Ship repair yards strip old paint from hull sides in dry dock. Today men do it with hand lances from access platforms, which is slow and dangerous and lets paint fall into the dock. A contractor needs an ultra-high-pressure water cleaning robot that drives itself along the hull, strips the plating and collects the spent water. Its operator stands clear of the spray with a radio control.

The machine works outdoors in salt air and dirty spray, about 1,500 hours a year, on concrete that falls up to 1 in 100 and has dips. There is no mains supply beside the hull, but diesel is delivered. The yard's pump ends in two DN8 hoses with 9/16 inch cones, M14 x 1.5 left-hand collars and M26 x 1.5 glands. Collected water leaves by the yard's 50 mm hose.

The maker builds special vehicles. It cuts, forms, welds, machines and paints in house, and can buy castings, forgings, mouldings, heat treatment, hydraulics and electronics.

| Subject | Target or limit |
|---|---|
| Hull height cleaned | 2 to 20 m above the dock floor |
| Band cleaned in one pass | at least 500 mm |
| Water | 2,800 bar, at most 110 l/min |
| Load at the tool | 150 kg (1,300 N jet reaction, 180 N contact) |
| Plating out of line with the tool | 20 degrees, any way |
| Life of the tool's bearings | at least 2,000 h |
| Travel | at least 3 km/h; 10% ramp |
| Vehicle width, driving straight, without hoses | at most 2.9 m |
| Mass | at most 20 t |
| Tipping safety | at least 1.5 |
| Control supply | 24 V |
| Stop | holds all motion and releases water pressure; PL d, ISO 13849 |
| Volume | 12 a year |
| Cost to build | at most EUR 400,000 |

# The design

## What the hull asks for

The tool load is small, 1.48 kN, but it acts 20 m up from a vehicle at most 2.9 m wide. Tipping and side load therefore size the machine. The hull isn't flat and the floor has dips, so the tool must align itself, and each wheel must stand more than a quarter of the weight.

| Choice | Taken | Alternative, and why it loses |
|---|---|---|
| Running gear | four steered wheels | Tracks can't move sideways. Correcting the distance to the hull would swing the whole boom. |
| Boom | two telescopic stages of 5.5 m | One such stage on the same 9.13 m closed length puts the tool at 18.9 m. |
| Second stage's drive | ropes | A second cylinder adds weight and hoses far out. |
| Slewing | small turret between fixed cabinets | Slewing the whole body needs a larger ring, and the yard's hoses would have to follow it. |
| Axles | rigid | An oscillating axle adds pivots and locking cylinders, and so cost. |

## Driving beside a hull

Each wheel hangs in an L-shaped leg, with its kingpin over the middle of the tyre. The wheels steer 35 degrees each way, so the carrier can crab. Standing still, a rear wheel with an estimated 8.3 t needs 81 kN x 0.5 x 0.117 m = 4.7 kNm. The 60/30 cylinder pulls 44.5 kN on a 0.124 m lever at full lock: 5.5 kNm.

With rigid axles a dip can leave the carrier on three wheels, with an estimated 12.5 t on one. The leg is 460 x 50 plate. Its upright bends with 123 kN x 0.21 m over 192 cm3, or 134 MPa. Curvature raises this to about 165 inside the bend, and side load to an estimated 315. S355 of this thickness yields at 335, a factor of only 1.06, so the leg is of S460N, which yields at 430: 1.37. S355 of 60 mm would do too, but would lift the carrier 10 mm and cost weight. The bend's inner radius is 75, too tight to form cold, so the leg is bent at 900 C and cools in still air, which leaves it normalised, as this steel must be.

Hub drives give 5.25 kNm each: 59 kN at the tyres, where the ramp needs 20. To reach 4 km/h the motors switch from 35 to 18 cm3, which leaves 30 kN, and take 4 x 27 = 108 l/min of the pump's 125.

## Twenty metres up, on a 2.15 m track

Extended, the boom measures 20.1 m from foot pin to wrist. At 75 degrees the tool's centre stands 24 m up. The outer section is a 320 x 420 box with 10 mm flanges and 8 mm webs; even the boom's whole moment about its foot pin, about 175 kNm, would give only 104 MPa, where it yields at 355. The inner sections have still to be worked out.

The 160 mm lift cylinder pushes 422 kN at 210 bar. Its lever is shortest at 75 degrees, 0.81 m, which still leaves about 340 kNm. Extending the boom there takes about 28 kN plus friction: the middle section's weight and twice that of everything beyond. The 110/80 cylinder is relieved at 100 bar, or 95 kN, because even a solid 80 mm rod, 5.72 m long and pinned at both ends, buckles at 127 kN. That is a factor of only 1.3, and less for the hollow rod that is bought, where about 3 is usual. Its buckling load and the boom's friction have to be worked out, and a thicker rod or a lower relief chosen.

A controller limits the moment about the slew axis to 108 kNm, or 160 within 40 degrees of straight ahead, where the sideways part is at most 160 x sin 40 = 103. To the side, with an estimated 3.4 t of boom, 143 kNm holds the carrier against 72. Four slabs, 3.6 t in all, lie 2.4 m ahead of the rear axle and hold the front down when the boom points back.

Jets and contact at 11.5 m ask 17 kNm of the slewing drive, and the floor's fall 1.6. It gives 23.

## A tool that finds the plating

The wrist pitches and rolls. Pitching takes 1.48 kN x 2.34 m = 3.5 kNm for the tool and an estimated 4.1 for the weights; the helical actuator gives 9.3. A cranked arm reaches round the tool, so that the gimbal's centre lies on the roll axis and the thrust doesn't twist the roll drive. A short cylinder swings the arm onto the hull. It needs about 4.8 kNm at worst and has 5.3; if the estimated weights grow, its reducing valves must be set higher.

The head floats in a half ring, on two axes that cross near its centre of mass: 27 degrees each way with the ring, and 25 within it. Four castors carry it 37 off the hull. Lip and brush stand 42 high, so both are pressed. A 900 m3/h blower draws the slurry through a telescopic pipe to a separator in the tail.

## 2,800 bar through a spinning shaft

Sixteen 0.5 mm jets pass 94 l/min, and the outermost sweep a 600 mm circle. The spindle's tail is only 10 mm thick at the seal, because thrust grows with its area: 78.5 mm2 x 280 MPa = 22 kN. A steep taper roller bearing with C = 106 kN and a thrust factor of 0.72 lasts 3,700 h at 2,500 rpm. Between the pressure seal and the oil lies a drained chamber, so a worn seal leaks outside.

## Twelve a year, so no moulds

Plate, bar and bought drives keep tooling out of the cost.

| Pieces | Material | Process and what it asks |
|---|---|---|
| Chassis, turret, boom | S355 | cut plate, welded; slewing seats are faced afterwards |
| Cabinets, doors | S235, mostly 3 mm | laser and brake; plain bends |
| Wheel legs | S460N, 50 mm | plasma-cut, bent hot, then bored |
| Kingpins and housings | S355 | turned; the pins' seats are ground |
| Boom and arm pins | 42CrMo4 | turned; groove for a keeper plate or set screw |
| Shroud, ring, separator | stainless 304 | cut, rolled or mitred, welded |
| Seal housing, bar hub, spray arms | strain-hardened 316 | turned and milled; metal cone seats |
| Spindle | stainless 420 | turned from gun-drilled bar, tempered, ground |
| Gear case and cover | 6061-T6 | milled from plate |
| Boom pads | acetal | cut and bevelled; shims set the play |

Engine, pump, valves, cylinders, hub and slewing drives, blower and bearings are bought.

## Lines that reach as far as the boom

An energy chain carries water, oil and signals. Its 300 mm radius is the least that the water hoses allow. Water and suction hoses make a loop on the tail's roof, which unrolls as the boom slews; oil and wiring rise through the slewing drive's bore.

## Assembly and service

The chassis is welded first, then cabinets, legs and power unit go on. The nested boom is craned into the turret, the wrist follows, and the head is hung on it. Hood, doors and boom rest come last. Rope nuts are reached at the boom's open foot; tail pads can be changed only with their section drawn out. Sealing lip, brush and seal housing come off with screws.

## Check

The model that follows doesn't yet have the changes that this text asks for; those to the telescope cylinder, the steering, the contact arm, the gimbal and the spray bar's motor must be made before its release.

| Target | Verdict |
|---|---|
| 2 to 20 m | Top met: 24 m. Bottom missed in part: 2 m is reached only within 10 degrees of straight ahead, and heights below about 7 m only within 40. Question to the buyer: is it enough to work the low strakes over the front corner? |
| 500 mm band | Met: 600 |
| 2,800 bar, 110 l/min | 94 l/min calculated; proof test to come |
| 150 kg at the tool | Drives suffice in still air; slewing has 4.4 kNm left, from which the highest wind has to be worked out; to be tested in wind |
| 20 degrees | Missed in part: the gimbal swings at least 25 on both axes, but flat plating stops it sooner one way. The plating lies 177 mm from the gimbal's centre, so the arm's tip, 750 out and 55 to the side, has 177 - 55 = 122 of room, where 20 degrees take 750 x sin 20 = 257. Arm and ring must be reshaped to clear it. At the ends of the contact arm's travel, 7 degrees off, stops at 25 would leave only 18 one way, so those between arm and ring open to 20 + 7 = 27. The ring has room there: its corners turn 666 from the gimbal's centre, and the arm's shank lies over 800 off. But flat plating stops this axis sooner one way too: the roll drive's flange stands 235 off the roll axis, 58 beyond the plating, and its motor's end up to 400 off, 223 beyond, when the roll turns it toward the hull. The new shape must clear both as well |
| 2,000 h | Spindle's thrust bearing: met by calculation, 3,700 h; castors and gimbal bearings to be tested |
| 3 km/h, 10% ramp | Met: 4 km/h with 30 kN at the tyres, against 20 |
| 2.9 m wide | Met: 2.55 m over the door handles |
| 20 t | Estimated 17 t; to be weighed |
| Tipping 1.5 | Estimated 2 on a level floor in still air; the floor's fall, dips and wind must be added to the sum; to be tested all round |
| 24 V | Met: two 12 V batteries in series |
| Stop, PL d | Missed in part: the spray bar, which holds about 10 kJ at 2,500 rpm, runs down. Its motor must get a brake, whose size and place on the head have to be worked out. The contact arm has to yield to the hull, so a common holding valve won't do; two poppet valves in its lines, which only current holds open, shut at a stop. They sit in the wrist's manifold, so a burst hose beyond them would still free the arm: they must move onto the cylinder itself. The dump valve opens without current. The relay is PL e; the whole chain's level, with valves and radio, is still to be calculated, then validated |
| 12 a year | Suits cut, welded and turned parts |
| EUR 400,000 | Not costed; rigid axles, fixed body, plate work and bought drives serve it. The parts list must be priced before release |
| Yard's hoses | Water: met, two ports for 9/16 inch cones and M26 x 1.5 glands. Spent water: the drain pump moves 150 l/min against 94; the 50 mm hose's coupling has to be agreed, the shroud's catch tested |
| Salt air, spray | Not shown: the head is mostly stainless, but the chassis' paint system has to be chosen and tested |

Weak spots, the first two still open:

- The lift cylinder meets the cabinet roofs when a low boom slews. Low strakes are therefore worked over the front corner, with the carrier crabbing. If the buyer refuses, the roofs must be lowered.
- On three wheels at the moment limit, the loaded wheel can't be steered at a standstill: it needs 123 kN x 0.5 x 0.117 m = 7.2 kNm. It must get a larger cylinder, or steer only while rolling.
- The return sheave runs 7 mm under the outer section's back, and still 2 with the pads worn out.

design.py (build123d, millimetres) builds the pieces and their assembly, and ends with product, the parts list, where each made piece names the folder of its shop programs. Its other words: bodies: what moves as one, the first standing still; joins: how the copies of a body hold; joints: a tree, each at 0 in the pose drawn; stops: copies that meet at the end of a range; loops: pins that close a linkage; couples: gears, screws, belts and cables; rolls: how it runs on the floor; cables: drawn only; order: each copy with the way it comes from, and how far; show: about six seconds of the product at work; along: threaded on before the wire is fixed; yearly: how many are made in a year; spec: the ratings, loads, sizes and flows of such a product; drives: what moves each axis; tools: tool points with their payload; unit: two parts of one bought reducer or screw. Part 1 of 8:

FILE: design.py
"""Ultra-high-pressure water cleaning robot: a four-wheeled carrier with a three-section boom and a gimballed vacuum blasting head."""

import math

from build123d import *


# Chassis (x across, y back from the front wall, z up)
HALF_WIDTH = 1250
FRONT_AXLE, REAR_AXLE, HALF_TRACK = 370, 3720, 1075
DECK_Z, DECK_T, DECK_END, DECK_WAIST = 875, 20, 4300, 850
SILL_Z = DECK_Z - DECK_T
BELLY_Z, APRON_Z, TUB_START = 400, 650, 300
WEB_X, WEB_T = 670, 20
TUB_X = WEB_X - WEB_T
BULKHEADS, HOSE_WAY, HOSE_Z = (TUB_START, 1700, 3050, 4080), (1000, 110), 740
APRON_T, REST_RIB_X = 12, 70
GIRDER_X, GIRDER_WAY = 470, (275, 775)
BOX_START, BOX_END, BOX_Z, BOX_T = 780, 2965, 370, 8
BALLAST = (540, 1050, 200)  # two slabs, one under the other, at the front of each box, where they ease the rear wheels
BALLAST_AT = (955, 1325)
BALLAST_BOLTS = [(x, y) for x in (-220, 220) for y in (-240, 100, 440)]

# Wheel legs (x outboard from the kingpin)
TYRE_D, TYRE_W, RIM_D = 710, 330, 470
HUB_Z = TYRE_D / 2
LEG_T, LEG_W, LEG_X, LEG_TOP, LEG_BEND, LEG_NOSE, LEG_FOOT = 50, 460, -185, 775, 75, 150, 150
HUB_PILOT, HUB_D, HUB_PCD, WHEEL_PCD, WHEEL_SEAT, WHEEL_DISC = 200, 290, 250, 335, 240, 16
KINGPIN_D, KINGPIN_SPIGOT, KINGPIN_LAND, KINGPIN_THREAD, KINGPIN_TOP = 100, 80, 140, 95, 1080
KINGPIN_BEARING, LOWER_BEARING = (KINGPIN_D, 150, 32), (110, 170, 38)  # 32020 and 32022
KINGPIN_FILLET, KINGPIN_TAPER, KINGPIN_SEAL_W = 2, (900, 960), 12
LOWER_BEARING_Z, UPPER_BEARING_Z = 814, 1060
HOUSING_D, HOUSING_Z, HOUSING_TOP, CAP_T, CAP_PCD = 200, 800, 1090, 8, 175
BEAM_START, BEAM_HALF, BEAM_GAP, BEAM_T, BEAM_TOP = GIRDER_X - HALF_TRACK, 85, 60, 15, 1030
STEER_ARM, STEER_LOCK, STEER_PIN, DRIFT_HOLE = 160, 35, 30, 16
STEER_BOSS, STEER_JAW = (-30, 76, 60, 68), (43, 22.5)  # a clevis: nose, back, width and height; the floor and width of its slot
RETAINER_D, RETAINER_X, RETAINER_T = 48, 28, 3
RAM_CLOSED, RAM_STROKE = 405, 200  # cylinder 60/30 x 200
RAM_EYE, RAM_BALL = (70, 18), (36, 22)  # diameter and width of an eye, and of the faces of its spherical bearing GE 30
RAM_PORTS, RAM_PORT_Z, RAM_HOSE_Y = (55, 291), 45, 285
RAM_MID = RAM_CLOSED + RAM_STROKE / 2
RAM_PIN_L, SHOULDER_TAIL = 60, 27  # ISO 7379 shoulder screw 25
SENSOR_HOLES, SENSOR_FLANGE, SENSOR_Z = [(0, -19), (0, 19)], 5, HOUSING_TOP + CAP_T + 11
CLAMP_Y, CLAMP_HEIGHT = 1182, 16.5  # of the front steering sensors' leads
STEER_Z = LEG_TOP + 40

# Housings
SKIN, SKIN_BEND = 3, 4
SKIN_X = HALF_WIDTH - SKIN
CREASE_Z, CREASE_R, RIDGE_Y, HOOD_Z, HOOD_END = 1710, 80, 990, 2070, 1140
ROOF_KNEE, ROOF_END, ROOF_SLOT, ROOF_SLOT_X = 2575, 2750, 1800, 330
LOUVRE_TOP = 1590
BAY_BUTTONS = (1500, 1380)  # heights of the stop button and the push button in each open bay
TIE_W, TIE_T, TIE_ROW, TIE_SCREWS, REAR_TIE = 100, 10, 25, (-490, -160, 160, 490), 1700
EYE_AT, EYE_R = (130, 1850), 60
STAPLE_AT, CHOCK_AT, CHOCK = (-1100, 2400), (-950, 2350), (100, 50, 4, 150)
BAY_Z, BAY_LIP, LINTEL_X, LINTEL_Z, HOOK_RAIL_T = 1860, 55, 1200, 1660, 8
CABINET_Y = (2575, 3295)  # left, right
CABINET_L, CABINET_X, CABINET_CREASE, CABINET_RIDGE, CABINET_Z = 1315, 840, 2245, 550, 2470
ARCH_Z, SHELF_Z, WIRE_Z = 1305, 1340, 1500
SHELF_WAY, SHELF_WAY_Y, BACK_WAY = (260, 90), 260, (340, 40)
CABINET_DOOR = (65, 1245, 1392, 2047)  # y from, y to, z from, z to
HOOD_DOOR = (35, 415, 1065, 920)  # y from, split, y to, z from
PANEL_Z, PANEL_TOP = 2135, 2390
HINGE_D, HINGE_L = 20, 100
HINGE_CAP, HINGE_DOG, DOOR_SWING = 8, 10, 110
LOCK_CUT = (40, 110)
HOOD_LIP, CABINET_LIP = 12, 15  # the frames reach this far behind the doors
LATCH_D, LATCH_Z, LATCH_BITE, LATCH_LIFT, LATCH_GUIDE = 8, -10.5, 20, 25, 55
TAIL_Y, TAIL_FLOOR, TAIL_FLOOR_T, TAIL_TOP, TAIL_ROOF_T, TAIL_WELL, TAIL_HATCH = 5030, 620, 12, 2214, 6, 4060, 1172
LAMP_AT, MARKER_AT = (875, 1125), (1128, 1005)
PLATE_AT, PLATE_SIZE = (-950, 1440), (465, 310)
POST, POST_Y, POST_FOOT_Z, POST_TOP, FOOT_T = 150, -105, 815, 2325, 15
SADDLE_T, SADDLE_PAD, SADDLE_HALF, SADDLE_HORN = 8, 10, 108, 34
REST_SHOE = (300, 225, 25)
FOOT_BOLTS = [(x, y) for x in (-112, 112) for y in (-20, 60)]

# Power, recovery and controls
TANK, TANK_AT, TANK_T = (465, 550, 830), (960, 755), 4
FOOT = 12  # thickness of the feet that are bolted down
ENGINE_AT, PUMP_Y, CRANK_Z = (0, 900), 1400, 1160
SEPARATOR_AT, SEPARATOR_D, SEPARATOR_H, SEPARATOR_PCD, SEPARATOR_PORT = (-890, 4675), 560, 960, 620, 215
SEPARATOR_BOLTS, LID_GASKET_T, LEVEL_AT, ELBOW_R, ELBOW_TAIL = 12, 2, (0, -190), 76, 70
BASKET_D, BASKET_H, BASKET_FLOOR, BASKET_T = 548, 350, 90, 2
SILENCER_AT = (-420, 1770)
COOLER_Y, COOLER_FRONT, CORE, FAN_D, FAN_Z, FAN_Y = 190, -65, (350, 70, 725), 480, 470, -520  # the core: half its width, its foot and its top
INTAKES, INTAKE_Y, BAFFLE_SCREWS = [(105, 455), (505, 635)], (25, 115), [(x, z) for x in (-375, 375) for z in (120, 680)]
FILTER_Z, FILTER_PORT = CRANK_Z - DECK_Z, 65
TANK_OUTLET, TANK_OUTLET_L, MANHOLE_D, MANHOLE_Z = (60, 135), 125, 240, 520
LEAK_PORTS, LEAK_PORT_L = [(200, 560), (130, 560)], 35  # under the oil's level
MANIFOLD_Z, AIR_INLET, FUEL_FILTER, FUEL_PORTS = 635, (-345, 160), (205, -70), (340, 375)
VALVE_Y, VALVE_HALF, VALVE_H, VALVE_SECTIONS, DECK_SLOT_Y = 2400, 360, 150, range(-325, 350, 50), 2640
WHEEL_SLOTS = (FRONT_AXLE + 90, REAR_AXLE)
BOARD, BOARD_HOLES = (130, 90), (118, 78)
BOARD_PLUGS = {"supply": (36, -24), "controls": (12, -34), "valves": (-12, -34), "lamps": (-36, -34)}

# Turret (x forward from the slew axis)
SLEW_Y, SEAT_T, SLEW_WAY = 3500, 47, 220
SLEW_FACING, ROLL_FACING, PILOT_PLAY, CLAMP_HOLE = 3, 2, 0.1, 6.6  # the slewing rings' seats are faced after welding; what stays standing is the ring's pilot
SLEW = dict(ring=380, bore=200, body=425, flange=480, high=160, worm=40, tube=560, outer=455, inner=340, bolt=20, outer_n=24, inner_n=16, first=0, motor=120)
TURRET_Z, TURRET_T, TURRET_L = DECK_Z + SEAT_T + SLEW["high"], 37, 940
CHEEK_Y, CHEEK_T, WALL_WAYS = 170, 30, (1300, 1900)
PIVOT, TRUNNION = (-420, 2460), (400, 1720)
FOOT_PIN, LIFT_PIN, ANCHOR_PIN, CONTACT_PIN = 80, 70, 50, 40
PIN_PLAY, LARGE_PIN_PLAY, ANCHOR_GROOVE = 0.05, 0.25, 44
RING_GRIP, KINGPIN_GRIP, CUP_GRIP = 0.015, 0.04, 0.06  # interference of the bearings' rings
KEEPER, KEEPER_PITCH, KEEPER_BITE = (100, 40, 8), 60, 6
KEEPER_PLAY = 0.4  # on each side, in the pin's groove: room for the plate's tolerance and its paint
LIFT_HOUSING, LIFT_SLOT = dict(bore=75, spigot=120, flange=190, t=20, pcd=158), (72, 50)  # the slot's width and direction
FRONT_SECTOR, VANE_R, VANE_W, VANE_Z, SWITCH_GAP, SWITCH = 40, 570, 50, TURRET_Z + 15, 12, (40, 66)  # half the sector; the switch's width and height

# Boom (x along it from the foot pin, z toward its back)
ELEVATION, ELEVATION_RANGE = 64.2, (0.4, 75)  # at its lowest the boom lies on its rest
BOOM_Z = 90
PAD, PAD_PITCH, PAD_PLAY, PAD_BEVEL, SHIM_T, SIDE_PAD_IN = (200, 50, 18), 120, 0.5, 3, 2, 30
PAD_SINK, PAD_INSERT = 3, (20, 28, 3)  # screws and inserts lie this far under the sliding face; an insert's shank, its head and the head's height
PAD_KEEPER_T, PAD_KEEPER_GAP = 6, 8
BOOM_STOP, ROPE_WINDOW, ROPE_WINDOW_X = (80, 60, 25), (260, 100), 6060  # the window
OUTER = dict(start=-20, end=8370, y=160, z=210, flange=10, web=8)
MIDDLE = dict(start=420, end=8620, y=131.5, z=179.5, flange=10, web=6)
INNER = dict(start=680, end=8870, y=105, z=149, flange=8, web=6)
OUTER_BACK_START = 60
STROKE = 5500  # each of two stages
COLLAR_T, COLLAR_RIM, END_PLATE_T = 15, 35, 15
LIFT_EYE, LIFT_CLOSED, LIFT_STROKE, LUG_Y, LUG_T, DOUBLER_T = (1850, -315), 1115, 1340, 51, 25, 25
ANCHOR_X, ANCHOR_HALF, BLOCK_X, SHEAVE_X = 220, 36, 500, 6520
BLOCK_BOLTS = [(BLOCK_X + x, BOOM_Z + z) for x in (-32, 32) for z in (-38, 38)]
PUSH_R, PUSH_ROPE, PUSH_GROOVES, PUSH_GAP, PUSH_STUD_Y, SHEAVE_PIN = 105, 10, (-13, 13), 50, 18, 40
RETURN_SHEAVE, RETURN_R, RETURN_ROPE, RETURN_GAP, SHEAVE_LUG_Y, SHEAVE_LUG_T = (355, 200), 75, 8, 30, 38, 20
RETURN_Y, RETURN_Z, RETURN_KEEPER = SHEAVE_LUG_Y + SHEAVE_LUG_T + RETURN_GAP / 2, RETURN_SHEAVE[1] - RETURN_R, (290, 137)
PUSH_RIM, RETURN_RIM, SHEAVE_PLAY, GROOVE_R, GROOVE_FLARE = 230, 166, 0.5, 0.53, 22.5  # grooves to DIN 15061
ROPE_ANCHOR_X, ROPE_LUG_X, ROPE_LUG, ROPE_BLOCK_X, ROPE_BLOCK_T = 240, INNER["start"] + 25, (40, 65), OUTER["end"] - 310, 16
ROPE_LUG_BOLTS, ROPE_BLOCK_BOLTS = [(ROPE_LUG_X + ROPE_LUG[0] / 2, y) for y in (-70, 70)], [(ROPE_BLOCK_X, RETURN_Y + y) for y in (-28, 28)]
ROPE_STUD, RETURN_STUD = (16, -50, 65, 145), (12, -45, 40, 105)  # thread; its tail, the end of the thread and of the sleeve
PIPE_AT, PIPES, PIPE_WALL, PIPE_START, TUBE_L = (-240, 150), (114.3, 101.6, 88.9), 3, 950, 6000
GLAND_L, GLAND_T, GLAND_RIM, LIMITER_D, LIMITER_HEAD = 55, 15, 20, 9, 1.5
PIPE_FLOAT, PIPE_END_PLAY, GLAND_FLANGE_T, WIPER_T = 10, 0.5, 10, 6.4  # the sliding pipes float in their sections' ears
PIPE_COLLAR_RIM, PIPE_COLLAR_W = 16, 22
CUFF_D, CUFF, PIPE_FLANGE, HOSE_TAIL_L = 100, (-60, 50), (140, 20), 380
WATER_HOSE, WATER_R = 19, 300  # DN8 spiral-steel hose for 3,000 bar, and its least bend radius
NIPPLE_L = 130  # of a swaged hose end, from its port's mouth
COUPLING_D, COUPLING_L, COUPLING_PITCH, COUPLING_CLAMP = 42, 70, 54, (60, 112, 30)
FOOT_UNION, TIP_UNION_Y, TOW_L, TOW_LINK_T, TOW_LINK_LAP = (750, 4), 411, 5750, 5, 30
DUCT_AT, DUCT, DUCT_L = (-220, -20), 80, 3450
WATER_Z, BUNDLE_Z = DUCT_AT[1] + 4, DUCT_AT[1] - 22  # in the duct the water hoses lie on the oil hoses
PIPE_BRACKETS = [1200 + 1650 * k for k in range(5)]
TROUGH_Y, TROUGH_Z, TROUGH_W, TROUGH_H, TROUGH_START, TROUGH_END = 375, -110, 170, 70, 1100, 8000
TROUGH_PITCH = 1560
TROUGH_BRACKETS = [1520 + TROUGH_PITCH * k for k in range(5)]
TOW_AT, TOW, EAR_Z = (TROUGH_Y, 540), (100, 60), (80, 210)  # the tube's height leaves the chain the water hoses' radius
GUIDE_AT, GUIDE, GUIDE_L, GUIDE_BEVEL, GUIDE_REST_X = (TROUGH_Y, TOW_AT[1] + 6), (140, 80), 5950, 30, 7100
GUIDE_PLAY, GUIDE_PAD = 2, dict(long=45, wide=130, t=10, cheek=25, groove=15.5, bevel=5, screw=15, hole=6.6)  # cheeks and screw are measured from the plate's edge
GUIDE_PAD_Z = GUIDE_AT[1] - GUIDE[1] / 2 - GUIDE_PLAY - GUIDE_PAD["t"]
GUIDE_PAD_SCREW = (GUIDE_AT[0], GUIDE_PAD_Z - GUIDE_PAD["screw"])
CHAIN, CHAIN_BEND_X, CHAIN_END, CHAIN_PITCH = (120, 60), 1450, 8220, 140
CHAIN_SCREWS = [(7920, TROUGH_Y + y) for y in (-30, 30)]
CHAIN_LINK, TOW_SCREWS = 60, (30, 70)
TROUGH_LEADS = [(205, -100), (245, -100)]

# Wrist (x along the boom from the pitch axis)
WRIST_X, WRIST_CHEEK_T = 9130, 20
SPLINE = dict(count=10, root=72, tip=82, wide=12)  # ISO 14
WRIST_GAP = INNER["y"] - WRIST_CHEEK_T
ACTUATOR_PCD, ACTUATOR_PILOT = 266, 120
WRIST_VALVE_AT, WRIST_VALVE_H = (230, 145), 55
WRIST_VALVE_SCREWS = [(WRIST_VALVE_AT[0] + y, WRIST_VALVE_AT[1]) for y in (-65, 65)]
WRIST_BOX_AT, WRIST_BOX, WRIST_BOX_LID = (330, 145), (220, 110, 200), 25
WRIST_BOX_SCREWS = [(WRIST_BOX_AT[0] + y, WRIST_BOX_AT[1] + z) for y in (0, 90) for z in (-20, 40)]
KNUCKLE_T, KNUCKLE_Y, KNUCKLE_HUB = 12, 80, 130
ROLL_AT, ROLL_FLANGE_T, ROLL_ANGLE = (410, -195), 20, 12
ROLL = dict(ring=170, bore=70, body=200, flange=235, high=100, worm=22, tube=330, outer=219, inner=145, bolt=12, outer_n=12, inner_n=8, first=22.5, motor=84)

# Contact arm (x along the roll axis from the fork's base, z toward the crank)
FORK_D, FORK_T, FORK_Z, FORK_CHEEK_T, CONTACT_X = 370, 20, 86, 15, 140
ARM_W, ARM_T, ARM_HALF, ARM_START = 110, 4, 75, 80
GIMBAL_X, TIP_LEAN, ARM_IN, ARM_OUT, ARM_NOSE = 1825, 8, 650, 750, 50
BELLY_BENDS, BACK_BENDS = (220, 190), (260, 300, 1000)
CONTACT_RAM, CONTACT_LUG_T, ARM_PAD_T = (70, 150), 15, 15
CONTACT_SPAN, CONTACT_STROKE, CONTACT_EYE_W, CONTACT_PORTS = 505, 40, 29, (55, 135, 300)  # cylinder 63/32 at mid-stroke; two oil ports and its sensor's plug

# Gimbal and head (z away from the hull)
RING_R, RING_TUBE, RING_WALL, RING_TAIL, RING_CAP_T = 580, 70, 4, 45, 8
RING_SIDE = 2 * RING_R * math.tan(math.radians(22.5))
YAW, TILT, YAW_SWING, TILT_SWING = 15, -7, 27, 25  # the yaw also makes up for the contact arm's 7 degrees
PEG_D, PEG_R, AXLE_D = 25, 60, 55
BALANCE = 45  # the gimbal's axes cross this far behind the head's origin, at its centre of mass
WASHER_T, TIP_BOSS, TRUNNION_BOSS = 5, (ARM_IN - 15, ARM_OUT + 10), (525, 620)
SPHERICAL = dict(bore=25, ball=35.5, outside=42, inner_w=20, outer_w=16)  # GE 25, ISO 12240
DRUM_D, DRUM_T, DRUM_FACE, DRUM_BACK, LID_T = 1000, 3, -95, 85, 3
LIP, LIP_TABS, CASTOR_R, OUTLET_Z = (880, 700, 12), (640, 200), 473, 10
OUTLET_END = DRUM_D / 2 + 90
CUSHION, CUSHION_LAYERS, GUARD_H = (770, 720, 15), 2, 20
LIP_Z, LIP_PCD, LIP_STUDS, LIP_SINK, LIP_SLEEVE = CUSHION_LAYERS * CUSHION[2], 810, 12, 3, 12
BRUSH_PCD, BRUSH_LUGS, BRUSH_LUG_T, BRUSH_SLOT = 930, 8, 2, (9, 5.8)  # radial slots take up the rolled ring's size
CASTOR_H, BRUSH_H = 37, 42  # lip and brush stand 5 proud of the castors, so the hull presses both back
AIR_SLOT, AIR_SLOT_R, AIR_SLOTS = (80, 10), 440, 8
SEAT_Z, CASE_Z, COVER_Z, GASKET_T = 95, 160, 185, 0.5  # tops of the drive seat, case gasket and cover
MODULE, GEAR_TEETH, PINION_TEETH, GEAR_Z, GEAR_W, BACKLASH = 2.5, 48, 32, 139, 20, 0.15
GEAR_CENTRES = MODULE * (GEAR_TEETH + PINION_TEETH) / 2
CASE_W, CASE_TOP, CUP_Z, POCKET_Z, PINION_POCKET_Z = 170, CASE_Z - GASKET_T, 107, 132, 126
CASE_SCREWS = [(x, y) for x in (-54, GEAR_CENTRES + 54) for y in (-54, 54)]
CASE_DOWELS = [(-76, 0), (GEAR_CENTRES + 76, 0)]
DOWEL_SLOT = (8, 6.02, 9)  # length, width and depth: the first dowel centres the cover, and the second, in this slot, only clocks it
SPIGOT_BORE, SPIGOT_LEAD = 40, (2, 20, 0.3)  # the O-ring's lead-in to ISO 3601-2: length, angle and the radius of its edges
OIL_PLUG, OIL_PLUG_AT = (14, 1.5, 12), (12, 143)  # DIN 908: thread, pitch and length; x and z on both flanks of the case
MOTOR_SCREWS, MOTOR_DRAIN_X = [(GEAR_CENTRES, y) for y in (-53, 53)], 24
SWIVEL_D, SWIVEL_PCD, SWIVEL_PILOT, SWIVEL_FOOT, BACKUP_Z, SEAL_Z, SWIVEL_TOP, HOUSING_END = 96, 76, 50, 177, 210, 220, 224, 306
INLET_FLAT, INLET_Z = 38, (245, 285)
HOSE_VENT_Y, HOSE_VENT_LEAN, HOSE_VENT_L, VENT_SPOT = 10, 12.5, 34, 8  # the inlets' weep holes lean past a screw, and start on spot faces
STEM_SEAL, WEEP_D, WEEP_Z = (15, 26, 7), 8, 198
SEAL_ID, SEAL_OD, SEAL_L, ENERGISER, HEEL_RING_T = 10, 16, 8, (13, 2), 2
BACKUP_D, SWIVEL_GAP, SWIVEL_HOLE = 40, 0.5, 13  # the housing bears on the backup disc alone, and stays this gap off the body
MOTOR_RING, MOTOR_RING_SEAT = (50, 2.5), (56.6, 1.9)  # O-ring round the motor's spigot, and its recess
BAR_Z, BAR_D, BAR_BORE, BAR_END, BAR_HUB, HUB_HALF, HUB_BOSS = -65, 30, 5, 335, 124, 23, (50, 64)
NOZZLES = (120, 180, 240, 300)

# Cone-and-thread ports for 3,000 bar: a gland draws the coned end into a 60 degree seat, and a weep hole vents the thread
HOSE_PORT = dict(thread=26, pitch=1.5, deep=19, tapped=16, seat=10, tip=7, stem=14, collar=21, flats=30)  # 9/16 inch: M14 x 1.5 left-hand end, M26 x 1.5 gland
ARM_PORT = dict(thread=30, pitch=2, deep=28, tapped=24, seat=12, tip=8, stem=18, collar=24, flats=32)  # M18 x 1.5 left-hand end, M30 x 2 gland
SPINDLE_PORT = dict(thread=24, pitch=1.5, deep=44, tapped=27, seat=12, tip=8, stem=18)  # the spindle's own thread draws it in
PORT_CONE, STEM_PITCH, COLLAR_AT, VENT_D = math.tan(math.radians(30)), 1.5, (8, 24), 3  # the collar's ends, above the port's floor
ARM_NECK, SPINDLE_LOCK, LOCK_Z = 100, 8, BAR_Z + 33
SPINDLE_FLATS, HUB_HEXAGON = (21, 8, 21), (30, 12)  # for a 21 spanner, from z to z; for a 30 socket, and its height
NOZZLE_SEAT, PLUG_SEAT = (6, 5, 2.5, 8, 9.5), (10, 8.5, BAR_BORE, 15, 18)  # thread, tap drill, passage, depth of thread and of drill
SEAT_CONE = math.tan(math.radians(31))  # nozzles and plugs seal metal to metal, on the cone of a 118 degree drill

# Steep taper roller bearing 31309, C = 106 kN: 3,700 hours under the water's 22 kN of thrust at 2,500 rpm
THRUST_BORE = 45  # bore
THRUST_OD = 100  # outside diameter
THRUST_T = 27.25  # width in all, back to back
THRUST_B = 25  # width of the inner ring
THRUST_CW = 18  # width of the outer ring
THRUST_RI = 2  # inner ring: corner radius at the back, smallest
THRUST_RO = 1.5  # outer ring: corner radius at the back, smallest
THRUST_ROLLER = 12.5  # roller diameter, middle
THRUST_N = 15  # rollers
THRUST_ANGLE = 28.8  # outer raceway from the axis
THRUST_LEAN = 24.8  # roller axis from the shaft's axis
THRUST_APEX = -67.1  # height where the cones meet
THRUST_S = 89.3  # from there to the roller's middle

# The cut edges of all metal sheet and plate are broken 0.3 to 0.5 with a hand grinder before welding and painting; they are drawn square
S235, S355, SS304, SS316, CRMO = "mild steel S235", "structural steel S355", "stainless steel 304", "stainless steel 316", "alloy steel 42CrMo4"
SS420, ACETAL, ALUMINIUM = "stainless steel 420", "acetal (POM)", "aluminium 6061-T6"
GREY, STONE, RED, DARK, BLUE = "#b6b8b3 paint", "#aeafa3 paint", "#b01208 paint", "#1b1e23 paint", "#17273d paint"


# ---------------------------------------------------------------- frames

def level(z):
    """A plate that lies flat, with its underside at z."""
    return Pos(0, 0, z)


def side(x):
    """A plate drawn in (y, z), from x toward +x."""
    return Plane.YZ.offset(x).location


def across(y):
    """A plate drawn in (x, z), from y toward -y."""
    return Plane.XZ.offset(-y).location


def both_sides(x, t):
    """Two plates of thickness t, with their inner faces at -x and x."""
    return [side(-x - t), side(x)]


def both_cheeks(y, t):
    return [across(-y), across(y + t)]


def facing(at, way):
    return Plane(origin=at, z_dir=way).location


def on(frames, places):
    """Each of the places in each of the frames."""
    listed = lambda v: v if isinstance(v, list) else [v]
    return [frame * place for frame in listed(frames) for place in listed(places)]


def spots(points, z=0):
    return [Pos(x, y, z) for x, y in points]


def bolt_circle(pcd, count, first=0):
    return [(pcd / 2 * math.cos(a), pcd / 2 * math.sin(a)) for a in (math.radians(first + 360 * k / count) for k in range(count))]


def corners_of(w, h, x=0, y=0):
    return [(x + i * w / 2, y + j * h / 2) for i in (-1, 1) for j in (-1, 1)]


def point(frame, x=0, y=0, z=0):
    return [round(v, 4) for v in (frame * Pos(x, y, z)).position]


def way(frame, x=0, y=0, z=0):
    return [round(v, 8) for v in ((frame * Pos(x, y, z)).position - frame.position).normalized()]


FLIP = Rot(180, 0, 0)
ON_BASE = (Align.CENTER, Align.CENTER, Align.MIN)
WORLD = Location()
CORNER_NAMES = ["front left", "front right", "rear left", "rear right"]
CORNERS = [Pos(s * HALF_TRACK, y, 0) * Rot(0, 0, 90 - 90 * s) for y in (FRONT_AXLE, REAR_AXLE) for s in (-1, 1)]
HUBS = on(CORNERS, Pos(LEG_X, 0, HUB_Z) * Rot(0, 90, 0))
TURRET = Pos(0, SLEW_Y, 0) * Rot(0, 0, -90)
SLEW_BASE = TURRET * level(DECK_Z + SEAT_T)
BOOM = TURRET * Pos(PIVOT[0], 0, PIVOT[1]) * Rot(0, -ELEVATION, 0)
LIFT_SPAN = (TURRET.inverse() * BOOM * Pos(LIFT_EYE[0], 0, LIFT_EYE[1])).position - Vector(TRUNNION[0], 0, TRUNNION[1])
LIFT = TURRET * Pos(TRUNNION[0], 0, TRUNNION[1]) * Rot(0, -math.degrees(math.atan2(LIFT_SPAN.Z, LIFT_SPAN.X)), 0)
WRIST = BOOM * Pos(WRIST_X, 0, BOOM_Z)
ROLL_BASE = WRIST * Pos(ROLL_AT[0], 0, ROLL_AT[1]) * Rot(0, 90, 0)
ROLL_TOP = ROLL_BASE * Rot(0, 0, ROLL_ANGLE) * level(ROLL["high"])
ARM = WRIST * Pos(ROLL_AT[0] + ROLL["high"], 0, ROLL_AT[1]) * Rot(ROLL_ANGLE, 0, 0)
TIP = Pos(GIMBAL_X, 0, 0) * Rot(0, -TIP_LEAN, 0)
ARM_TIP = ARM * TIP
RING = ARM_TIP * Rot(0, 0, YAW)
HEAD = RING * Rot(TILT - 90, 0, 0) * level(-BALANCE)
TILT_SENSOR = RING * Pos(-RING_R, 0, -RING_TAIL - RING_CAP_T) * FLIP * Rot(0, 0, 45)


# ---------------------------------------------------------------- parts list

PIECES, PLACES, BODIES = {}, {}, {"chassis": []}


def listed(name, body, places, entry):
    """Enters a piece in the parts list. Its copies are shared evenly among several bodies."""
    places = places if isinstance(places, list) else [places]
    bodies = body if isinstance(body, list) else [body]
    PIECES[name], PLACES[name] = entry, places
    for k in range(len(places)):
        BODIES.setdefault(bodies[k * len(bodies) // len(places)], []).append(f"{name}-{k + 1}")


def made(name, body, material, finish, places, **more):
    listed(name, body, places, dict(folder=name.lower().replace(" ", "_"), material=material, finish=finish, **more))


def bought(name, body, sold_as, finish, kg, places, material="steel", **more):
    listed(name, body, places, dict(bought=sold_as, material=material, finish=finish, grams=round(kg * 1000, 1), **more))


def standard(name, body, size, places, **more):
    listed(name, body, places, dict(bought=size, **more))


def thread(d, start, end, pitch=None, male=False):
    coarse = {4: 0.7, 5: 0.8, 6: 1, 8: 1.25, 10: 1.5, 12: 1.75, 16: 2, 20: 2.5}
    return {"male": male, "d": d, "pitch": pitch or coarse[d], "from": list(start), "to": list(end)}


def tapped(d, points, z0, z1):
    return [thread(d, (x, y, z0), (x, y, z1)) for x, y in points]


def port_threads(port, mouths):
    return [thread(port["thread"], point(mouth), point(mouth, z=-port["tapped"]), port["pitch"]) for mouth in mouths]


def at_corners(what):
    return [f"{corner} {what}" for corner in CORNER_NAMES]


# ---------------------------------------------------------------- features

def outline(*corners):
    """A polygon; a third number rounds that corner."""
    with BuildSketch() as shape:
        Polygon(*[tuple(c[:2]) for c in corners], align=None)
        for x, y, *radius in corners:
            if radius:
                fillet(shape.vertices().sort_by_distance((x, y, 0))[0], radius[0])
    return shape.sketch


def beside(path, distance, t, radius):
    """The corners of a line that runs to the left of a bent sheet's right-hand face, each with its radius."""
    runs = [(Vector(b) - Vector(a)).normalized() for a, b in zip(path, path[1:])]
    radii = radius if isinstance(radius, tuple) else (radius,) * len(path)
    corners = []
    for k, p in enumerate(path):
        a, b = runs[max(k - 1, 0)], runs[min(k, len(runs) - 1)]
        q = Vector(p) + Vector(-a.Y - b.Y, a.X + b.X) * (distance / (1 + a.dot(b)))
        bend = [radii[k - 1] + (t - distance if a.cross(b).Z > 0 else distance)] if 0 < k < len(runs) else []
        corners.append((q.X, q.Y, *bend))
    return corners


def folded(path, t, radius):
    """The section of a bent sheet that lies to the left of the path."""
    return outline(*beside(path, 0, t, radius), *reversed(beside(path, t, t, radius)))


def holes(d, points):
    with Locations(*spots(points)):
        Circle(d / 2, mode=Mode.SUBTRACT)


def span(x0, x1, y0, y1, radius=0, mode=Mode.ADD):
    with Locations(((x0 + x1) / 2, (y0 + y1) / 2)):
        if radius:
            RectangleRounded(x1 - x0, y1 - y0, radius, mode=mode)
        else:
            Rectangle(x1 - x0, y1 - y0, mode=mode)


def window(x0, x1, y0, y1, radius=0):
    span(x0, x1, y0, y1, radius, Mode.SUBTRACT)


def slots(length, width, points):
    with Locations(*spots(points)):
        SlotOverall(length, width, mode=Mode.SUBTRACT)


def block(x0, x1, y0, y1, z0, z1, radius=0, mode=Mode.ADD):
    with BuildSketch(Plane.XY.offset(z0)) as base:
        span(x0, x1, y0, y1, radius)
    extrude(base.sketch, amount=z1 - z0, mode=mode)


def rod(d, start, end, mode=Mode.ADD):
    run = Vector(end) - Vector(start)
    with Locations(facing(start, run)):
        Cylinder(d / 2, run.length, align=ON_BASE, mode=mode)


def bore(d, start, end):
    rod(d, start, end, Mode.SUBTRACT)


def drilled(d, points, z0, z1):
    for x, y in points:
        bore(d, (x, y, z0), (x, y, z1))


def hexagon(flats, z0, z1, mode=Mode.ADD):
    with BuildSketch(Plane.XY.offset(z0)) as base:
        RegularPolygon(flats / 2, 6, major_radius=False)
    extrude(base.sketch, amount=z1 - z0, mode=mode)


def turned(*profile, mode=Mode.ADD):
    """Revolves a profile of (diameter, z) corners about z."""
    revolve(Plane.XZ * outline(*[(d / 2, *rest) for d, *rest in profile]), Axis.Z, mode=mode)


def sleeve(inside, outside, z0, z1, edge=0):
    """A plain ring, with lead-in chamfers if edge is given."""
    with BuildPart() as ring:
        turned((inside, z0), (outside, z0), (outside, z1), (inside, z1))
        if edge:
            chamfer(ring.edges().filter_by(GeomType.CIRCLE), edge)
    return ring.part


def box_tube(w, h, wall, length):
    with BuildPart() as tube:
        with BuildSketch():
            RectangleRounded(w, h, 2 * wall)
            RectangleRounded(w - 2 * wall, h - 2 * wall, wall, mode=Mode.SUBTRACT)
        extrude(amount=length)
    return tube.part


def blank(x0, x1, y0, y1, t):
    with BuildPart() as plate:
        block(x0, x1, y0, y1, 0, t)
    return plate.part


def rolled_shell(d, t, z0, z1):
    """A sheet rolled about z; its seam, on -y, is open by a weld's root gap."""
    gap = math.degrees(2 / d)
    with BuildPart() as shell:
        with BuildSketch(Plane.XZ.rotated((0, 0, gap / 2 - 90))):
            span(d / 2 - t, d / 2, z0, z1)
        revolve(axis=Axis.Z, revolution_arc=360 - gap)
    return shell.part


# ---------------------------------------------------------------- standard parts

FLATS = {4: 7, 5: 8, 6: 10, 8: 13, 10: 16, 12: 18, 16: 24, 20: 30}
NUT_HEIGHTS = {4: 3.2, 5: 4.7, 6: 5.2, 8: 6.8, 12: 10.8, 16: 14.8, 20: 18}


def make_hex_bolt(d, length):
    high = {6: 4, 8: 5.3, 10: 6.4, 12: 7.5, 16: 10, 20: 12.5}[d]
    with BuildPart() as bolt:
        hexagon(FLATS[d], 0, high)
        rod(d, (0, 0, 0), (0, 0, -length))
    return bolt.part


def make_socket_screw(d, length):
    head, key = {4: (7, 3), 5: (8.5, 4), 6: (10, 5), 8: (13, 6), 10: (16, 8), 12: (18, 10), 20: (30, 17)}[d]
    with BuildPart() as screw:
        turned((0, -length), (d, -length), (d, 0), (head, 0), (head, d), (0, d))
        hexagon(key, d / 2, d, Mode.SUBTRACT)
    return screw.part


def make_button_screw(d, length):
    head, high, key = {5: (9.5, 2.75, 3), 8: (14, 4.4, 5)}[d]
    with BuildPart() as screw:
        turned((0, -length), (d, -length), (d, 0), (head, 0), (head, high / 4), (d, high), (0, high))
        hexagon(key, high / 3, high, Mode.SUBTRACT)
    return screw.part


def make_countersunk_screw(d, length):
    with BuildPart() as screw:
        turned((0, -length), (d, -length), (d, -0.62 * d), (2.24 * d, 0), (0, 0))
        hexagon(0.625 * d, -0.44 * d, 0, Mode.SUBTRACT)
    return screw.part


def make_set_screw(d, length):
    with BuildPart() as screw:
        rod(d, (0, 0, 0), (0, 0, -length))
        hexagon(d / 2, -d / 2, 0, Mode.SUBTRACT)
    return screw.part


def make_nut(d):
    high = NUT_HEIGHTS[d]
    with BuildPart() as nut:
        hexagon(FLATS[d], 0, high)
        bore(d, (0, 0, 0), (0, 0, high))
    return nut.part


def make_lock_nut(d):
    high = {4: 5, 5: 6.2, 6: 7, 8: 9.2, 20: 24}[d]
    with BuildPart() as nut:
        add(make_nut(d))
        turned((d, NUT_HEIGHTS[d]), (0.94 * FLATS[d], NUT_HEIGHTS[d]), (0.8 * FLATS[d], high), (d, high))
    return nut.part


def nuts_on(screws, grip):
    return on(PLACES[screws], level(-grip) * FLIP)


def make_magnet(d, high):
    with BuildPart() as magnet:
        Cylinder(d / 2, high, align=ON_BASE)
    return magnet.part


def make_dowel(d, length):
    with BuildPart() as dowel:
        Cylinder(d / 2, length, align=ON_BASE)
    return dowel.part


def make_o_ring(inside, cord):
    with BuildPart() as ring:
        Torus((inside + cord) / 2, cord / 2)
    return ring.part


def eye_bolt(d, collar, eye, length):
    """DIN 580; the eye's axis lies along y."""
    wire = 0.4 * eye
    with BuildPart() as bolt:
        turned((0, -length), (d, -length), (d, 0), (collar, 0), (0.8 * collar, 0.75 * wire), (0, 0.75 * wire))
        with Locations(Pos(0, 0, eye / 2 + wire) * Rot(90, 0, 0)):
            Torus((eye + wire) / 2, wire / 2 - 0.1)
    return bolt.part


def edge_grommet(length, width, t=SKIN):
    """Lines an oblong hole in a sheet: a lip above, a bead below."""
    with BuildPart() as grommet:
        for grow, z0, z1, mode in ((2, -3, 0, Mode.ADD), (0, 0, t, Mode.ADD), (14, t, t + 4, Mode.ADD), (-8, -3, t + 4, Mode.SUBTRACT)):
            with BuildSketch(Plane.XY.offset(z0)):
                SlotOverall(length + grow, width + grow)
            extrude(amount=z1 - z0, mode=mode)
    return grommet.part


def shoulder_screw(length):
    """ISO 7379, shoulder 25, thread M20; the shoulder stands on z = 0."""
    with BuildPart() as screw:
        turned((0, -SHOULDER_TAIL), (20, -SHOULDER_TAIL), (20, 0), (24.95, 0), (24.95, length), (36, length), (36, length + 15), (34, length + 16), (0, length + 16))
        hexagon(12, length + 6, length + 16, Mode.SUBTRACT)
    return screw.part


SHOULDER_THREAD = [thread(20, (0, 0, 0), (0, 0, -SHOULDER_TAIL), male=True)]


def taper_cup(d, outside, width):
    """Outer ring of a taper roller bearing, with its back on z = 0."""
    step = (outside - d) / 10
    with BuildPart() as cup:
        turned((outside - 4 * step, 0), (outside, 0), (outside, 0.8 * width), (outside - 1.5 * step, 0.8 * width))
    return cup.part


def taper_cone(d, outside, width):
    """Inner ring with its rollers, with its back at z = width."""
    step = (outside - d) / 10
    with BuildPart() as cone:
        turned((d, 0.16 * width), (outside - 3.5 * step - 0.06, 0.16 * width), (outside - 1.5 * step - 0.06, 0.8 * width), (d + 4 * step, width), (d + 5, width), (d, width - 2.5))
    return cone.part


def pin_size(d):
    """The large pins have room for the flexing of the cheeks."""
    return d - (LARGE_PIN_PLAY if d > 50 else PIN_PLAY)


def kept_pin(d, length):
    """A pivot pin that runs down from z = 0; above that, the groove for its keeper plate (DIN 15058)."""
    size, groove, low, high = pin_size(d), d - 2 * KEEPER_BITE, -KEEPER_PLAY, KEEPER[2] + KEEPER_PLAY
    with BuildPart() as pin:
        turned((0, -length), (size - 4, -length), (size, 2 - length), (size, low), (groove, low), (groove, high), (size, high), (size, 18), (size - 4, 20), (0, 20))
    return pin.part


def keeper_offset(d):
    return d / 2 - KEEPER_BITE + KEEPER[1] / 2


def keeper_holes(d, x, y):
    """The keeper of a pin at (x, y) lies on its -x side."""
    return [(x - keeper_offset(d), y + s * KEEPER_PITCH / 2) for s in (-1, 1)]


def worm_at(size):
    return size["ring"] + 10.5 + size["worm"], size["high"] / 2 - 4


def outer_bolts(size):
    """The flange's bolts, but for those that the worm would cover."""
    return [(x, y) for x, y in bolt_circle(2 * size["outer"], size["outer_n"], 180 / size["outer_n"]) if x < 0.65 * size["outer"]]


def inner_bolts(size):
    return bolt_circle(2 * size["inner"], size["inner_n"], size["first"])


def faced_seat(seat):
    """Takes the facing stock off between two radii, and drills the holes that hold the plate down meanwhile."""
    (inside, outside), z, stock = seat["ring"], seat["z"], seat["stock"]
    turned((2 * inside, z), (2 * outside, z), (2 * outside, z + stock), (2 * inside, z + stock), mode=Mode.SUBTRACT)
    drilled(CLAMP_HOLE, seat["clamps"], -60, 60)


def slewing_housing(size):
    """Enclosed worm slewing drive: the fixed housing, with the ball race and the worm's tube."""
    (x, z), half, top, ring = worm_at(size), size["tube"] / 2, size["high"] - 8, 2 * size["ring"]
    with BuildPart() as housing:
        turned((2 * size["bore"], 0), (2 * size["flange"], 0), (2 * size["flange"], 30), (2 * size["body"], 30), (2 * size["body"], top, 8), (2 * size["bore"], top))
        rod(2 * z - 8, (x, -half, z), (x, half, z))
        turned((0, 20), (ring + 20.1, 20), (ring + 20.1, top - 15), (ring + 0.1, top - 15), (ring + 0.1, top), (0, top), mode=Mode.SUBTRACT)
        bore(2 * size["worm"] + 4, (x, 40 - half, z), (x, half - 30, z))
        bore(size["worm"] + 0.1, (x, 10 - half, z), (x, half, z))
        drilled(size["bolt"] + 2, outer_bolts(size), 0, 30)
    return housing.part


def slewing_wheel(size):
    """Its worm wheel and output ring; the teeth aren't drawn."""
    high, ring = size["high"], 2 * size["ring"]
    with BuildPart() as wheel:
        turned((2 * size["inner"] - 70, 20.05), (ring + 20, 20.05), (ring + 20, high - 23.05), (ring, high - 23.05), (ring, high), (2 * size["inner"] - 70, high))
        drilled(size["bolt"], inner_bolts(size), high - 2 * size["bolt"], high)
    return wheel.part


def slewing_worm(size):
    (x, z), half = worm_at(size), size["tube"] / 2
    with BuildPart() as worm:
        rod(2 * size["worm"], (x, 40.05 - half, z), (x, half - 30.05, z))
        rod(size["worm"], (x, 12 - half, z), (x, half + 30, z))
    return worm.part


def slewing_motor(size):
    (x, z), half, d = worm_at(size), size["tube"] / 2, size["motor"]
    with BuildPart() as motor:
        rod(d - 14, (x, half, z), (x, half + 50, z))
        rod(d, (x, half + 50, z), (x, half + 1.8 * d, z))
        block(x, x + 0.7 * d, half + 60, half + 120, z - 30, z + 30, 5)  # holding valve
        bore(size["worm"] + 0.1, (x, half, z), (x, half + 31, z))
    return motor.part


# ---------------------------------------------------------------- chassis: one MAG weldment

# Where the units stand, and the pitch of their four bolts
ON_DECK = {"Engine": (*ENGINE_AT, 560, 640), "Cooler": (0, COOLER_Y, 860, 90), "Valve block": (0, VALVE_Y, 780, 200), "Auxiliary pump": (400, 2000, 200, 300),
           "Battery pack": (955, 1570, 300, 460), "Fuel tank": (-TANK_AT[0], TANK_AT[1], TANK[0] + 44, 440), "Oil tank": (*TANK_AT, TANK[0] + 44, 440),
           "Pressure filter": (-520, 1880, 110, 110), "Return filter": (550, 650, 110, 110), "Air cleaner": (-490, 1440, 110, 200)}
ON_FLOOR = {"Drain pump": (-960, 4480, 240, 240), "Blower": (420, 4680, 520, 400), "Dump valve": (-310, 4930, 240, 140)}


def feet(unit):
    x, y, w, h = {**ON_DECK, **ON_FLOOR}[unit]
    return corners_of(w, h, x, y)


def stands(unit):
    return Pos(*ON_DECK[unit][:2], DECK_Z) if unit in ON_DECK else Pos(*ON_FLOOR[unit][:2], TAIL_FLOOR)


BALLAST_PLACES = [Pos(s * BALLAST_AT[0], BALLAST_AT[1], SILL_Z - BALLAST[2]) for s in (-1, 1)]


def make_deck():
    def flank(s, end):
        return [(s * SKIN_X, SKIN), (s * SKIN_X, end), (s * DECK_WAIST, end, 20), (s * DECK_WAIST, REAR_AXLE - BEAM_HALF, 20), (s * HALF_TRACK, REAR_AXLE - BEAM_HALF),
                (s * HALF_TRACK, REAR_AXLE + BEAM_HALF), (s * DECK_WAIST, REAR_AXLE + BEAM_HALF, 20), (s * DECK_WAIST, DECK_END)]

    with BuildPart() as deck:
        with BuildSketch():
            add(outline(*flank(1, CABINET_Y[1] + 60), *reversed(flank(-1, BOX_END))))
            holes(HOUSING_D + 0.2, [point(c)[:2] for c in CORNERS])
            slots(90, 56, [point(c, x, STEER_ARM)[:2] for c in CORNERS for x in (RETAINER_X / 2, -RAM_MID - RETAINER_X / 2)])  # the steering pins go in here
            holes(SLEW_WAY, [(0, SLEW_Y)])
            slots(*HOSE_WAY, [(0, DECK_SLOT_Y)])
            for near, far in INTAKES:  # cooling air from below: 0.16 m2 with the louvres
                window(near, far, *INTAKE_Y, 20)
                window(-far, -near, *INTAKE_Y, 20)
            holes(22, [point(p, x, y)[:2] for p in BALLAST_PLACES for x, y in BALLAST_BOLTS])
            holes(12, [p for unit in ON_DECK for p in feet(unit)])
        extrude(amount=DECK_T)
    return deck.part


def make_chassis_web():
    tail = TAIL_FLOOR - TAIL_FLOOR_T
    with BuildPart() as web:
        with BuildSketch():
            add(outline((APRON_T, SILL_Z), (APRON_T, APRON_Z), (TUB_START, APRON_Z - 30, 30), (TUB_START, BELLY_Z), (DECK_END, BELLY_Z), (TAIL_Y - 30, tail - 80), (TAIL_Y - 30, tail),
                        (DECK_END, tail), (DECK_END, SILL_Z)))
            for y in (axle + s * STEER_ARM for axle in (FRONT_AXLE, REAR_AXLE) for s in (-1, 1)):
                window(y - 60, y + 60, LEG_TOP, SILL_Z + 30, 12)  # way for a steering cylinder
            holes(50, [(axle + s * RAM_HOSE_Y, STEER_Z - 10) for axle in (FRONT_AXLE, REAR_AXLE) for s in (-1, 1)])
        extrude(amount=WEB_T)
    return web.part


def make_belly_plate():
    with BuildPart() as plate:
        with BuildSketch():
            span(-TUB_X, TUB_X, TUB_START, DECK_END)
            slots(760, 140, [(0, y) for y in WHEEL_SLOTS])
            slots(800, 450, [(0, y) for y in (1200, 2400)])  # manholes
        extrude(amount=WEB_T)
    return plate.part


def make_bulkhead():
    with BuildPart() as plate:
        with BuildSketch():
            span(-TUB_X, TUB_X, BELLY_Z + WEB_T, SILL_Z)
            slots(*HOSE_WAY, [(0, HOSE_Z)])
        extrude(amount=WEB_T)
    return plate.part


def girder(start, end, foot, axle, t):
    """Carries the inner end of a wheel beam; the steering hoses pass through it."""
    reach, z = GIRDER_WAY
    with BuildPart() as plate:
        with BuildSketch():
            span(start, end, foot, SILL_Z)
            holes(100, [(y, z) for y in (axle - reach, axle + reach) if start < y < end])
        extrude(amount=t)
    return plate.part


def make_front_girder():
    return girder(BULKHEADS[0] + WEB_T, BULKHEADS[1], BELLY_Z + WEB_T, FRONT_AXLE, WEB_T)


def make_rear_girder():
    return girder(BULKHEADS[2] + WEB_T, BULKHEADS[3], BELLY_Z + WEB_T, REAR_AXLE, WEB_T)


def make_apron_rib():
    return girder(APRON_T, TUB_START, APRON_Z, FRONT_AXLE, WEB_T)


def make_apron():
    return blank(-WEB_X, WEB_X, APRON_Z, SILL_Z, APRON_T)


def make_ballast_box():
    with BuildPart() as box:
        extrude(folded([(WEB_X, BOX_Z), (HALF_WIDTH, BOX_Z), (HALF_WIDTH, SILL_Z)], BOX_T, 10), amount=(BOX_END - BOX_START) / 2, both=True)
    return box.part


def make_ballast_box_end():
    with BuildPart() as plate:
        extrude(outline((WEB_X, BOX_Z + BOX_T), (HALF_WIDTH - BOX_T, BOX_Z + BOX_T, 12), (HALF_WIDTH - BOX_T, SILL_Z), (WEB_X, SILL_Z)), amount=BOX_T)
    return plate.part


def make_counterweight():
    with BuildPart() as slab:
        with BuildSketch():
            RectangleRounded(*BALLAST[:2], 30)
        extrude(amount=BALLAST[2])
        drilled(20, BALLAST_BOLTS, BALLAST[2], BALLAST[2] - 40)
        drilled(17.5, BALLAST_BOLTS, BALLAST[2], BALLAST[2] - 50)
    return slab.part


def make_beam_web():
    return blank(BEAM_START, -math.sqrt(HOUSING_D ** 2 / 4 - BEAM_GAP ** 2), DECK_Z, BEAM_TOP - BEAM_T, BEAM_T)


def make_beam_cap():
    with BuildPart() as cap:
        with BuildSketch():
            span(BEAM_START, 0, -BEAM_HALF, BEAM_HALF)
            holes(HOUSING_D + 0.2, [(0, 0)])
        extrude(amount=BEAM_T)
    return cap.part

def make_kingpin_housing():
    seat, width = KINGPIN_BEARING[1] - KINGPIN_GRIP, KINGPIN_BEARING[2]
    lower, shoulder = LOWER_BEARING[1] - KINGPIN_GRIP, LOWER_BEARING_Z + LOWER_BEARING[2]
    with BuildPart() as housing:
        turned((lower + 2, HOUSING_Z), (HOUSING_D - 4, HOUSING_Z), (HOUSING_D, HOUSING_Z + 2), (HOUSING_D, HOUSING_TOP - 2), (HOUSING_D - 4, HOUSING_TOP), (seat + 2, HOUSING_TOP),
               (seat, HOUSING_TOP - 1), (seat, UPPER_BEARING_Z - width), (136, UPPER_BEARING_Z - width), (136, shoulder), (lower, shoulder), (lower, HOUSING_Z + 1))
        drilled(8, bolt_circle(CAP_PCD, 4), HOUSING_TOP, HOUSING_TOP - 16)
        drilled(6.8, bolt_circle(CAP_PCD, 4), HOUSING_TOP, HOUSING_TOP - 21)
    return housing.part


def make_steering_lug():
    with BuildPart() as lug:
        with BuildSketch():
            span(GIRDER_X + WEB_T - HALF_TRACK, TUB_X - HALF_TRACK, STEER_ARM - 70, STEER_ARM + 70)
            holes(DRIFT_HOLE, [(-RAM_MID, STEER_ARM)])
        extrude(amount=LEG_T)
    return lug.part


def make_steering_boss():
    """A clevis, which bears the pin on both sides of the eye. A mandrel in the drift hole locates it for welding."""
    (nose, back, wide, high), (floor, gap), middle = STEER_BOSS, STEER_JAW, STEER_Z - LEG_TOP
    with BuildPart() as boss:
        block(nose, back, -wide / 2, wide / 2, 0, high)
        with BuildSketch(Plane.XZ):
            span(nose - gap, floor, middle - gap / 2, middle + gap / 2, 10)
        extrude(amount=wide, both=True, mode=Mode.SUBTRACT)
        drilled(STEER_PIN, [(0, 0)], 0, high)
        drilled(8, [(RETAINER_X, 0)], middle, high)
    return boss.part


def make_steering_pin():
    """The cylinder's 51 kN bend it with 150 MPa, and press the clevis's thinner cheek with 60."""
    d, high = pin_size(STEER_PIN), STEER_BOSS[3] - 0.3
    with BuildPart() as pin:
        turned((0, 0), (d - 2, 0), (d, 1), (d, high - 1), (d - 2, high), (0, high))
    return pin.part


def make_pin_retainer():
    return sleeve(8.5, RETAINER_D, 0, RETAINER_T)


BOX_FRAMES = [Pos(0, (BOX_START + BOX_END) / 2, 0) * Rot(0, 0, turn) for turn in (180, 0)]
made("Deck", "chassis", S355, GREY, level(SILL_Z))
made("Chassis web", "chassis", S355, DARK, both_sides(TUB_X, WEB_T))
made("Belly plate", "chassis", S355, DARK, level(BELLY_Z))
made("Bulkhead", "chassis", S355, DARK, [across(y + WEB_T) for y in BULKHEADS])
made("Front girder", "chassis", S355, DARK, both_sides(GIRDER_X, WEB_T))
made("Rear girder", "chassis", S355, DARK, both_sides(GIRDER_X, WEB_T))
made("Apron rib", "chassis", S355, DARK, both_sides(GIRDER_X, WEB_T) + both_sides(REST_RIB_X, WEB_T))
made("Apron", "chassis", S355, GREY, across(APRON_T))
made("Ballast box", "chassis", S235, RED, on(BOX_FRAMES, across(0)))
made("Ballast box end", "chassis", S235, RED, on(BOX_FRAMES, both_cheeks((BOX_END - BOX_START) / 2 - BOX_T, BOX_T)))
made("Counterweight", "chassis", S235, DARK, BALLAST_PLACES + on(BALLAST_PLACES, level(-BALLAST[2])))
standard("Counterweight bolt", "chassis", "ISO4017 M20x55", on(BALLAST_PLACES, spots(BALLAST_BOLTS, BALLAST[2] + DECK_T)))
made("Beam web", "chassis", S355, GREY, on(CORNERS, both_cheeks(BEAM_GAP, BEAM_T)))
made("Beam cap", "chassis", S355, GREY, on(CORNERS, level(BEAM_TOP - BEAM_T)))
made("Kingpin housing", "chassis", S355, GREY, CORNERS)
made("Steering lug", "chassis", S355, DARK, on(CORNERS, level(LEG_TOP - LEG_T)))
STEERING_PINS = on(CORNERS, Pos(-RAM_MID, STEER_ARM, LEG_TOP) * Rot(0, 0, 180)) + on(CORNERS, Pos(0, STEER_ARM, LEG_TOP))
STEERING_BODIES = ["chassis"] * 4 + at_corners("leg")
made("Steering boss", STEERING_BODIES, S355, DARK, STEERING_PINS)
made("Steering pin", STEERING_BODIES, CRMO, "zinc steel", STEERING_PINS)
made("Pin retainer", STEERING_BODIES, SS304, SS304, on(STEERING_PINS, Pos(RETAINER_X, 0, STEER_BOSS[3])))
standard("Retainer screw", STEERING_BODIES, "ISO7380 M8x16", on(PLACES["Pin retainer"], level(RETAINER_T)), material=SS316)


# ---------------------------------------------------------------- steered wheel legs

def make_wheel_leg():
    """Bent hot, and left normalised. With 12.5 t on its wheel the inside of the bend sees 165 MPa, and 315 with 0.3 of that load from the side as well; S460N yields at 430."""
    back, half = LEG_X - LEG_T, LEG_W / 2
    with BuildPart() as leg:
        extrude(Plane.XZ * folded([(LEG_NOSE, LEG_TOP), (back, LEG_TOP), (back, LEG_FOOT)], LEG_T, LEG_BEND), amount=half, both=True)
        fillet(leg.edges().filter_by(Axis.X).group_by(Axis.Z)[0], 150)
        fillet(leg.edges().filter_by(Axis.Z).group_by(Axis.X)[-1], 100)
        bore(HUB_PILOT, (back, 0, HUB_Z), (LEG_X, 0, HUB_Z))
        for y, z in bolt_circle(HUB_PCD, 8):
            bore(18, (back, y, HUB_Z + z), (LEG_X, y, HUB_Z + z))
        drilled(KINGPIN_SPIGOT, [(0, 0)], LEG_TOP, LEG_TOP - LEG_T)
        drilled(DRIFT_HOLE, [(0, STEER_ARM)], LEG_TOP, LEG_TOP - LEG_T)
    return leg.part
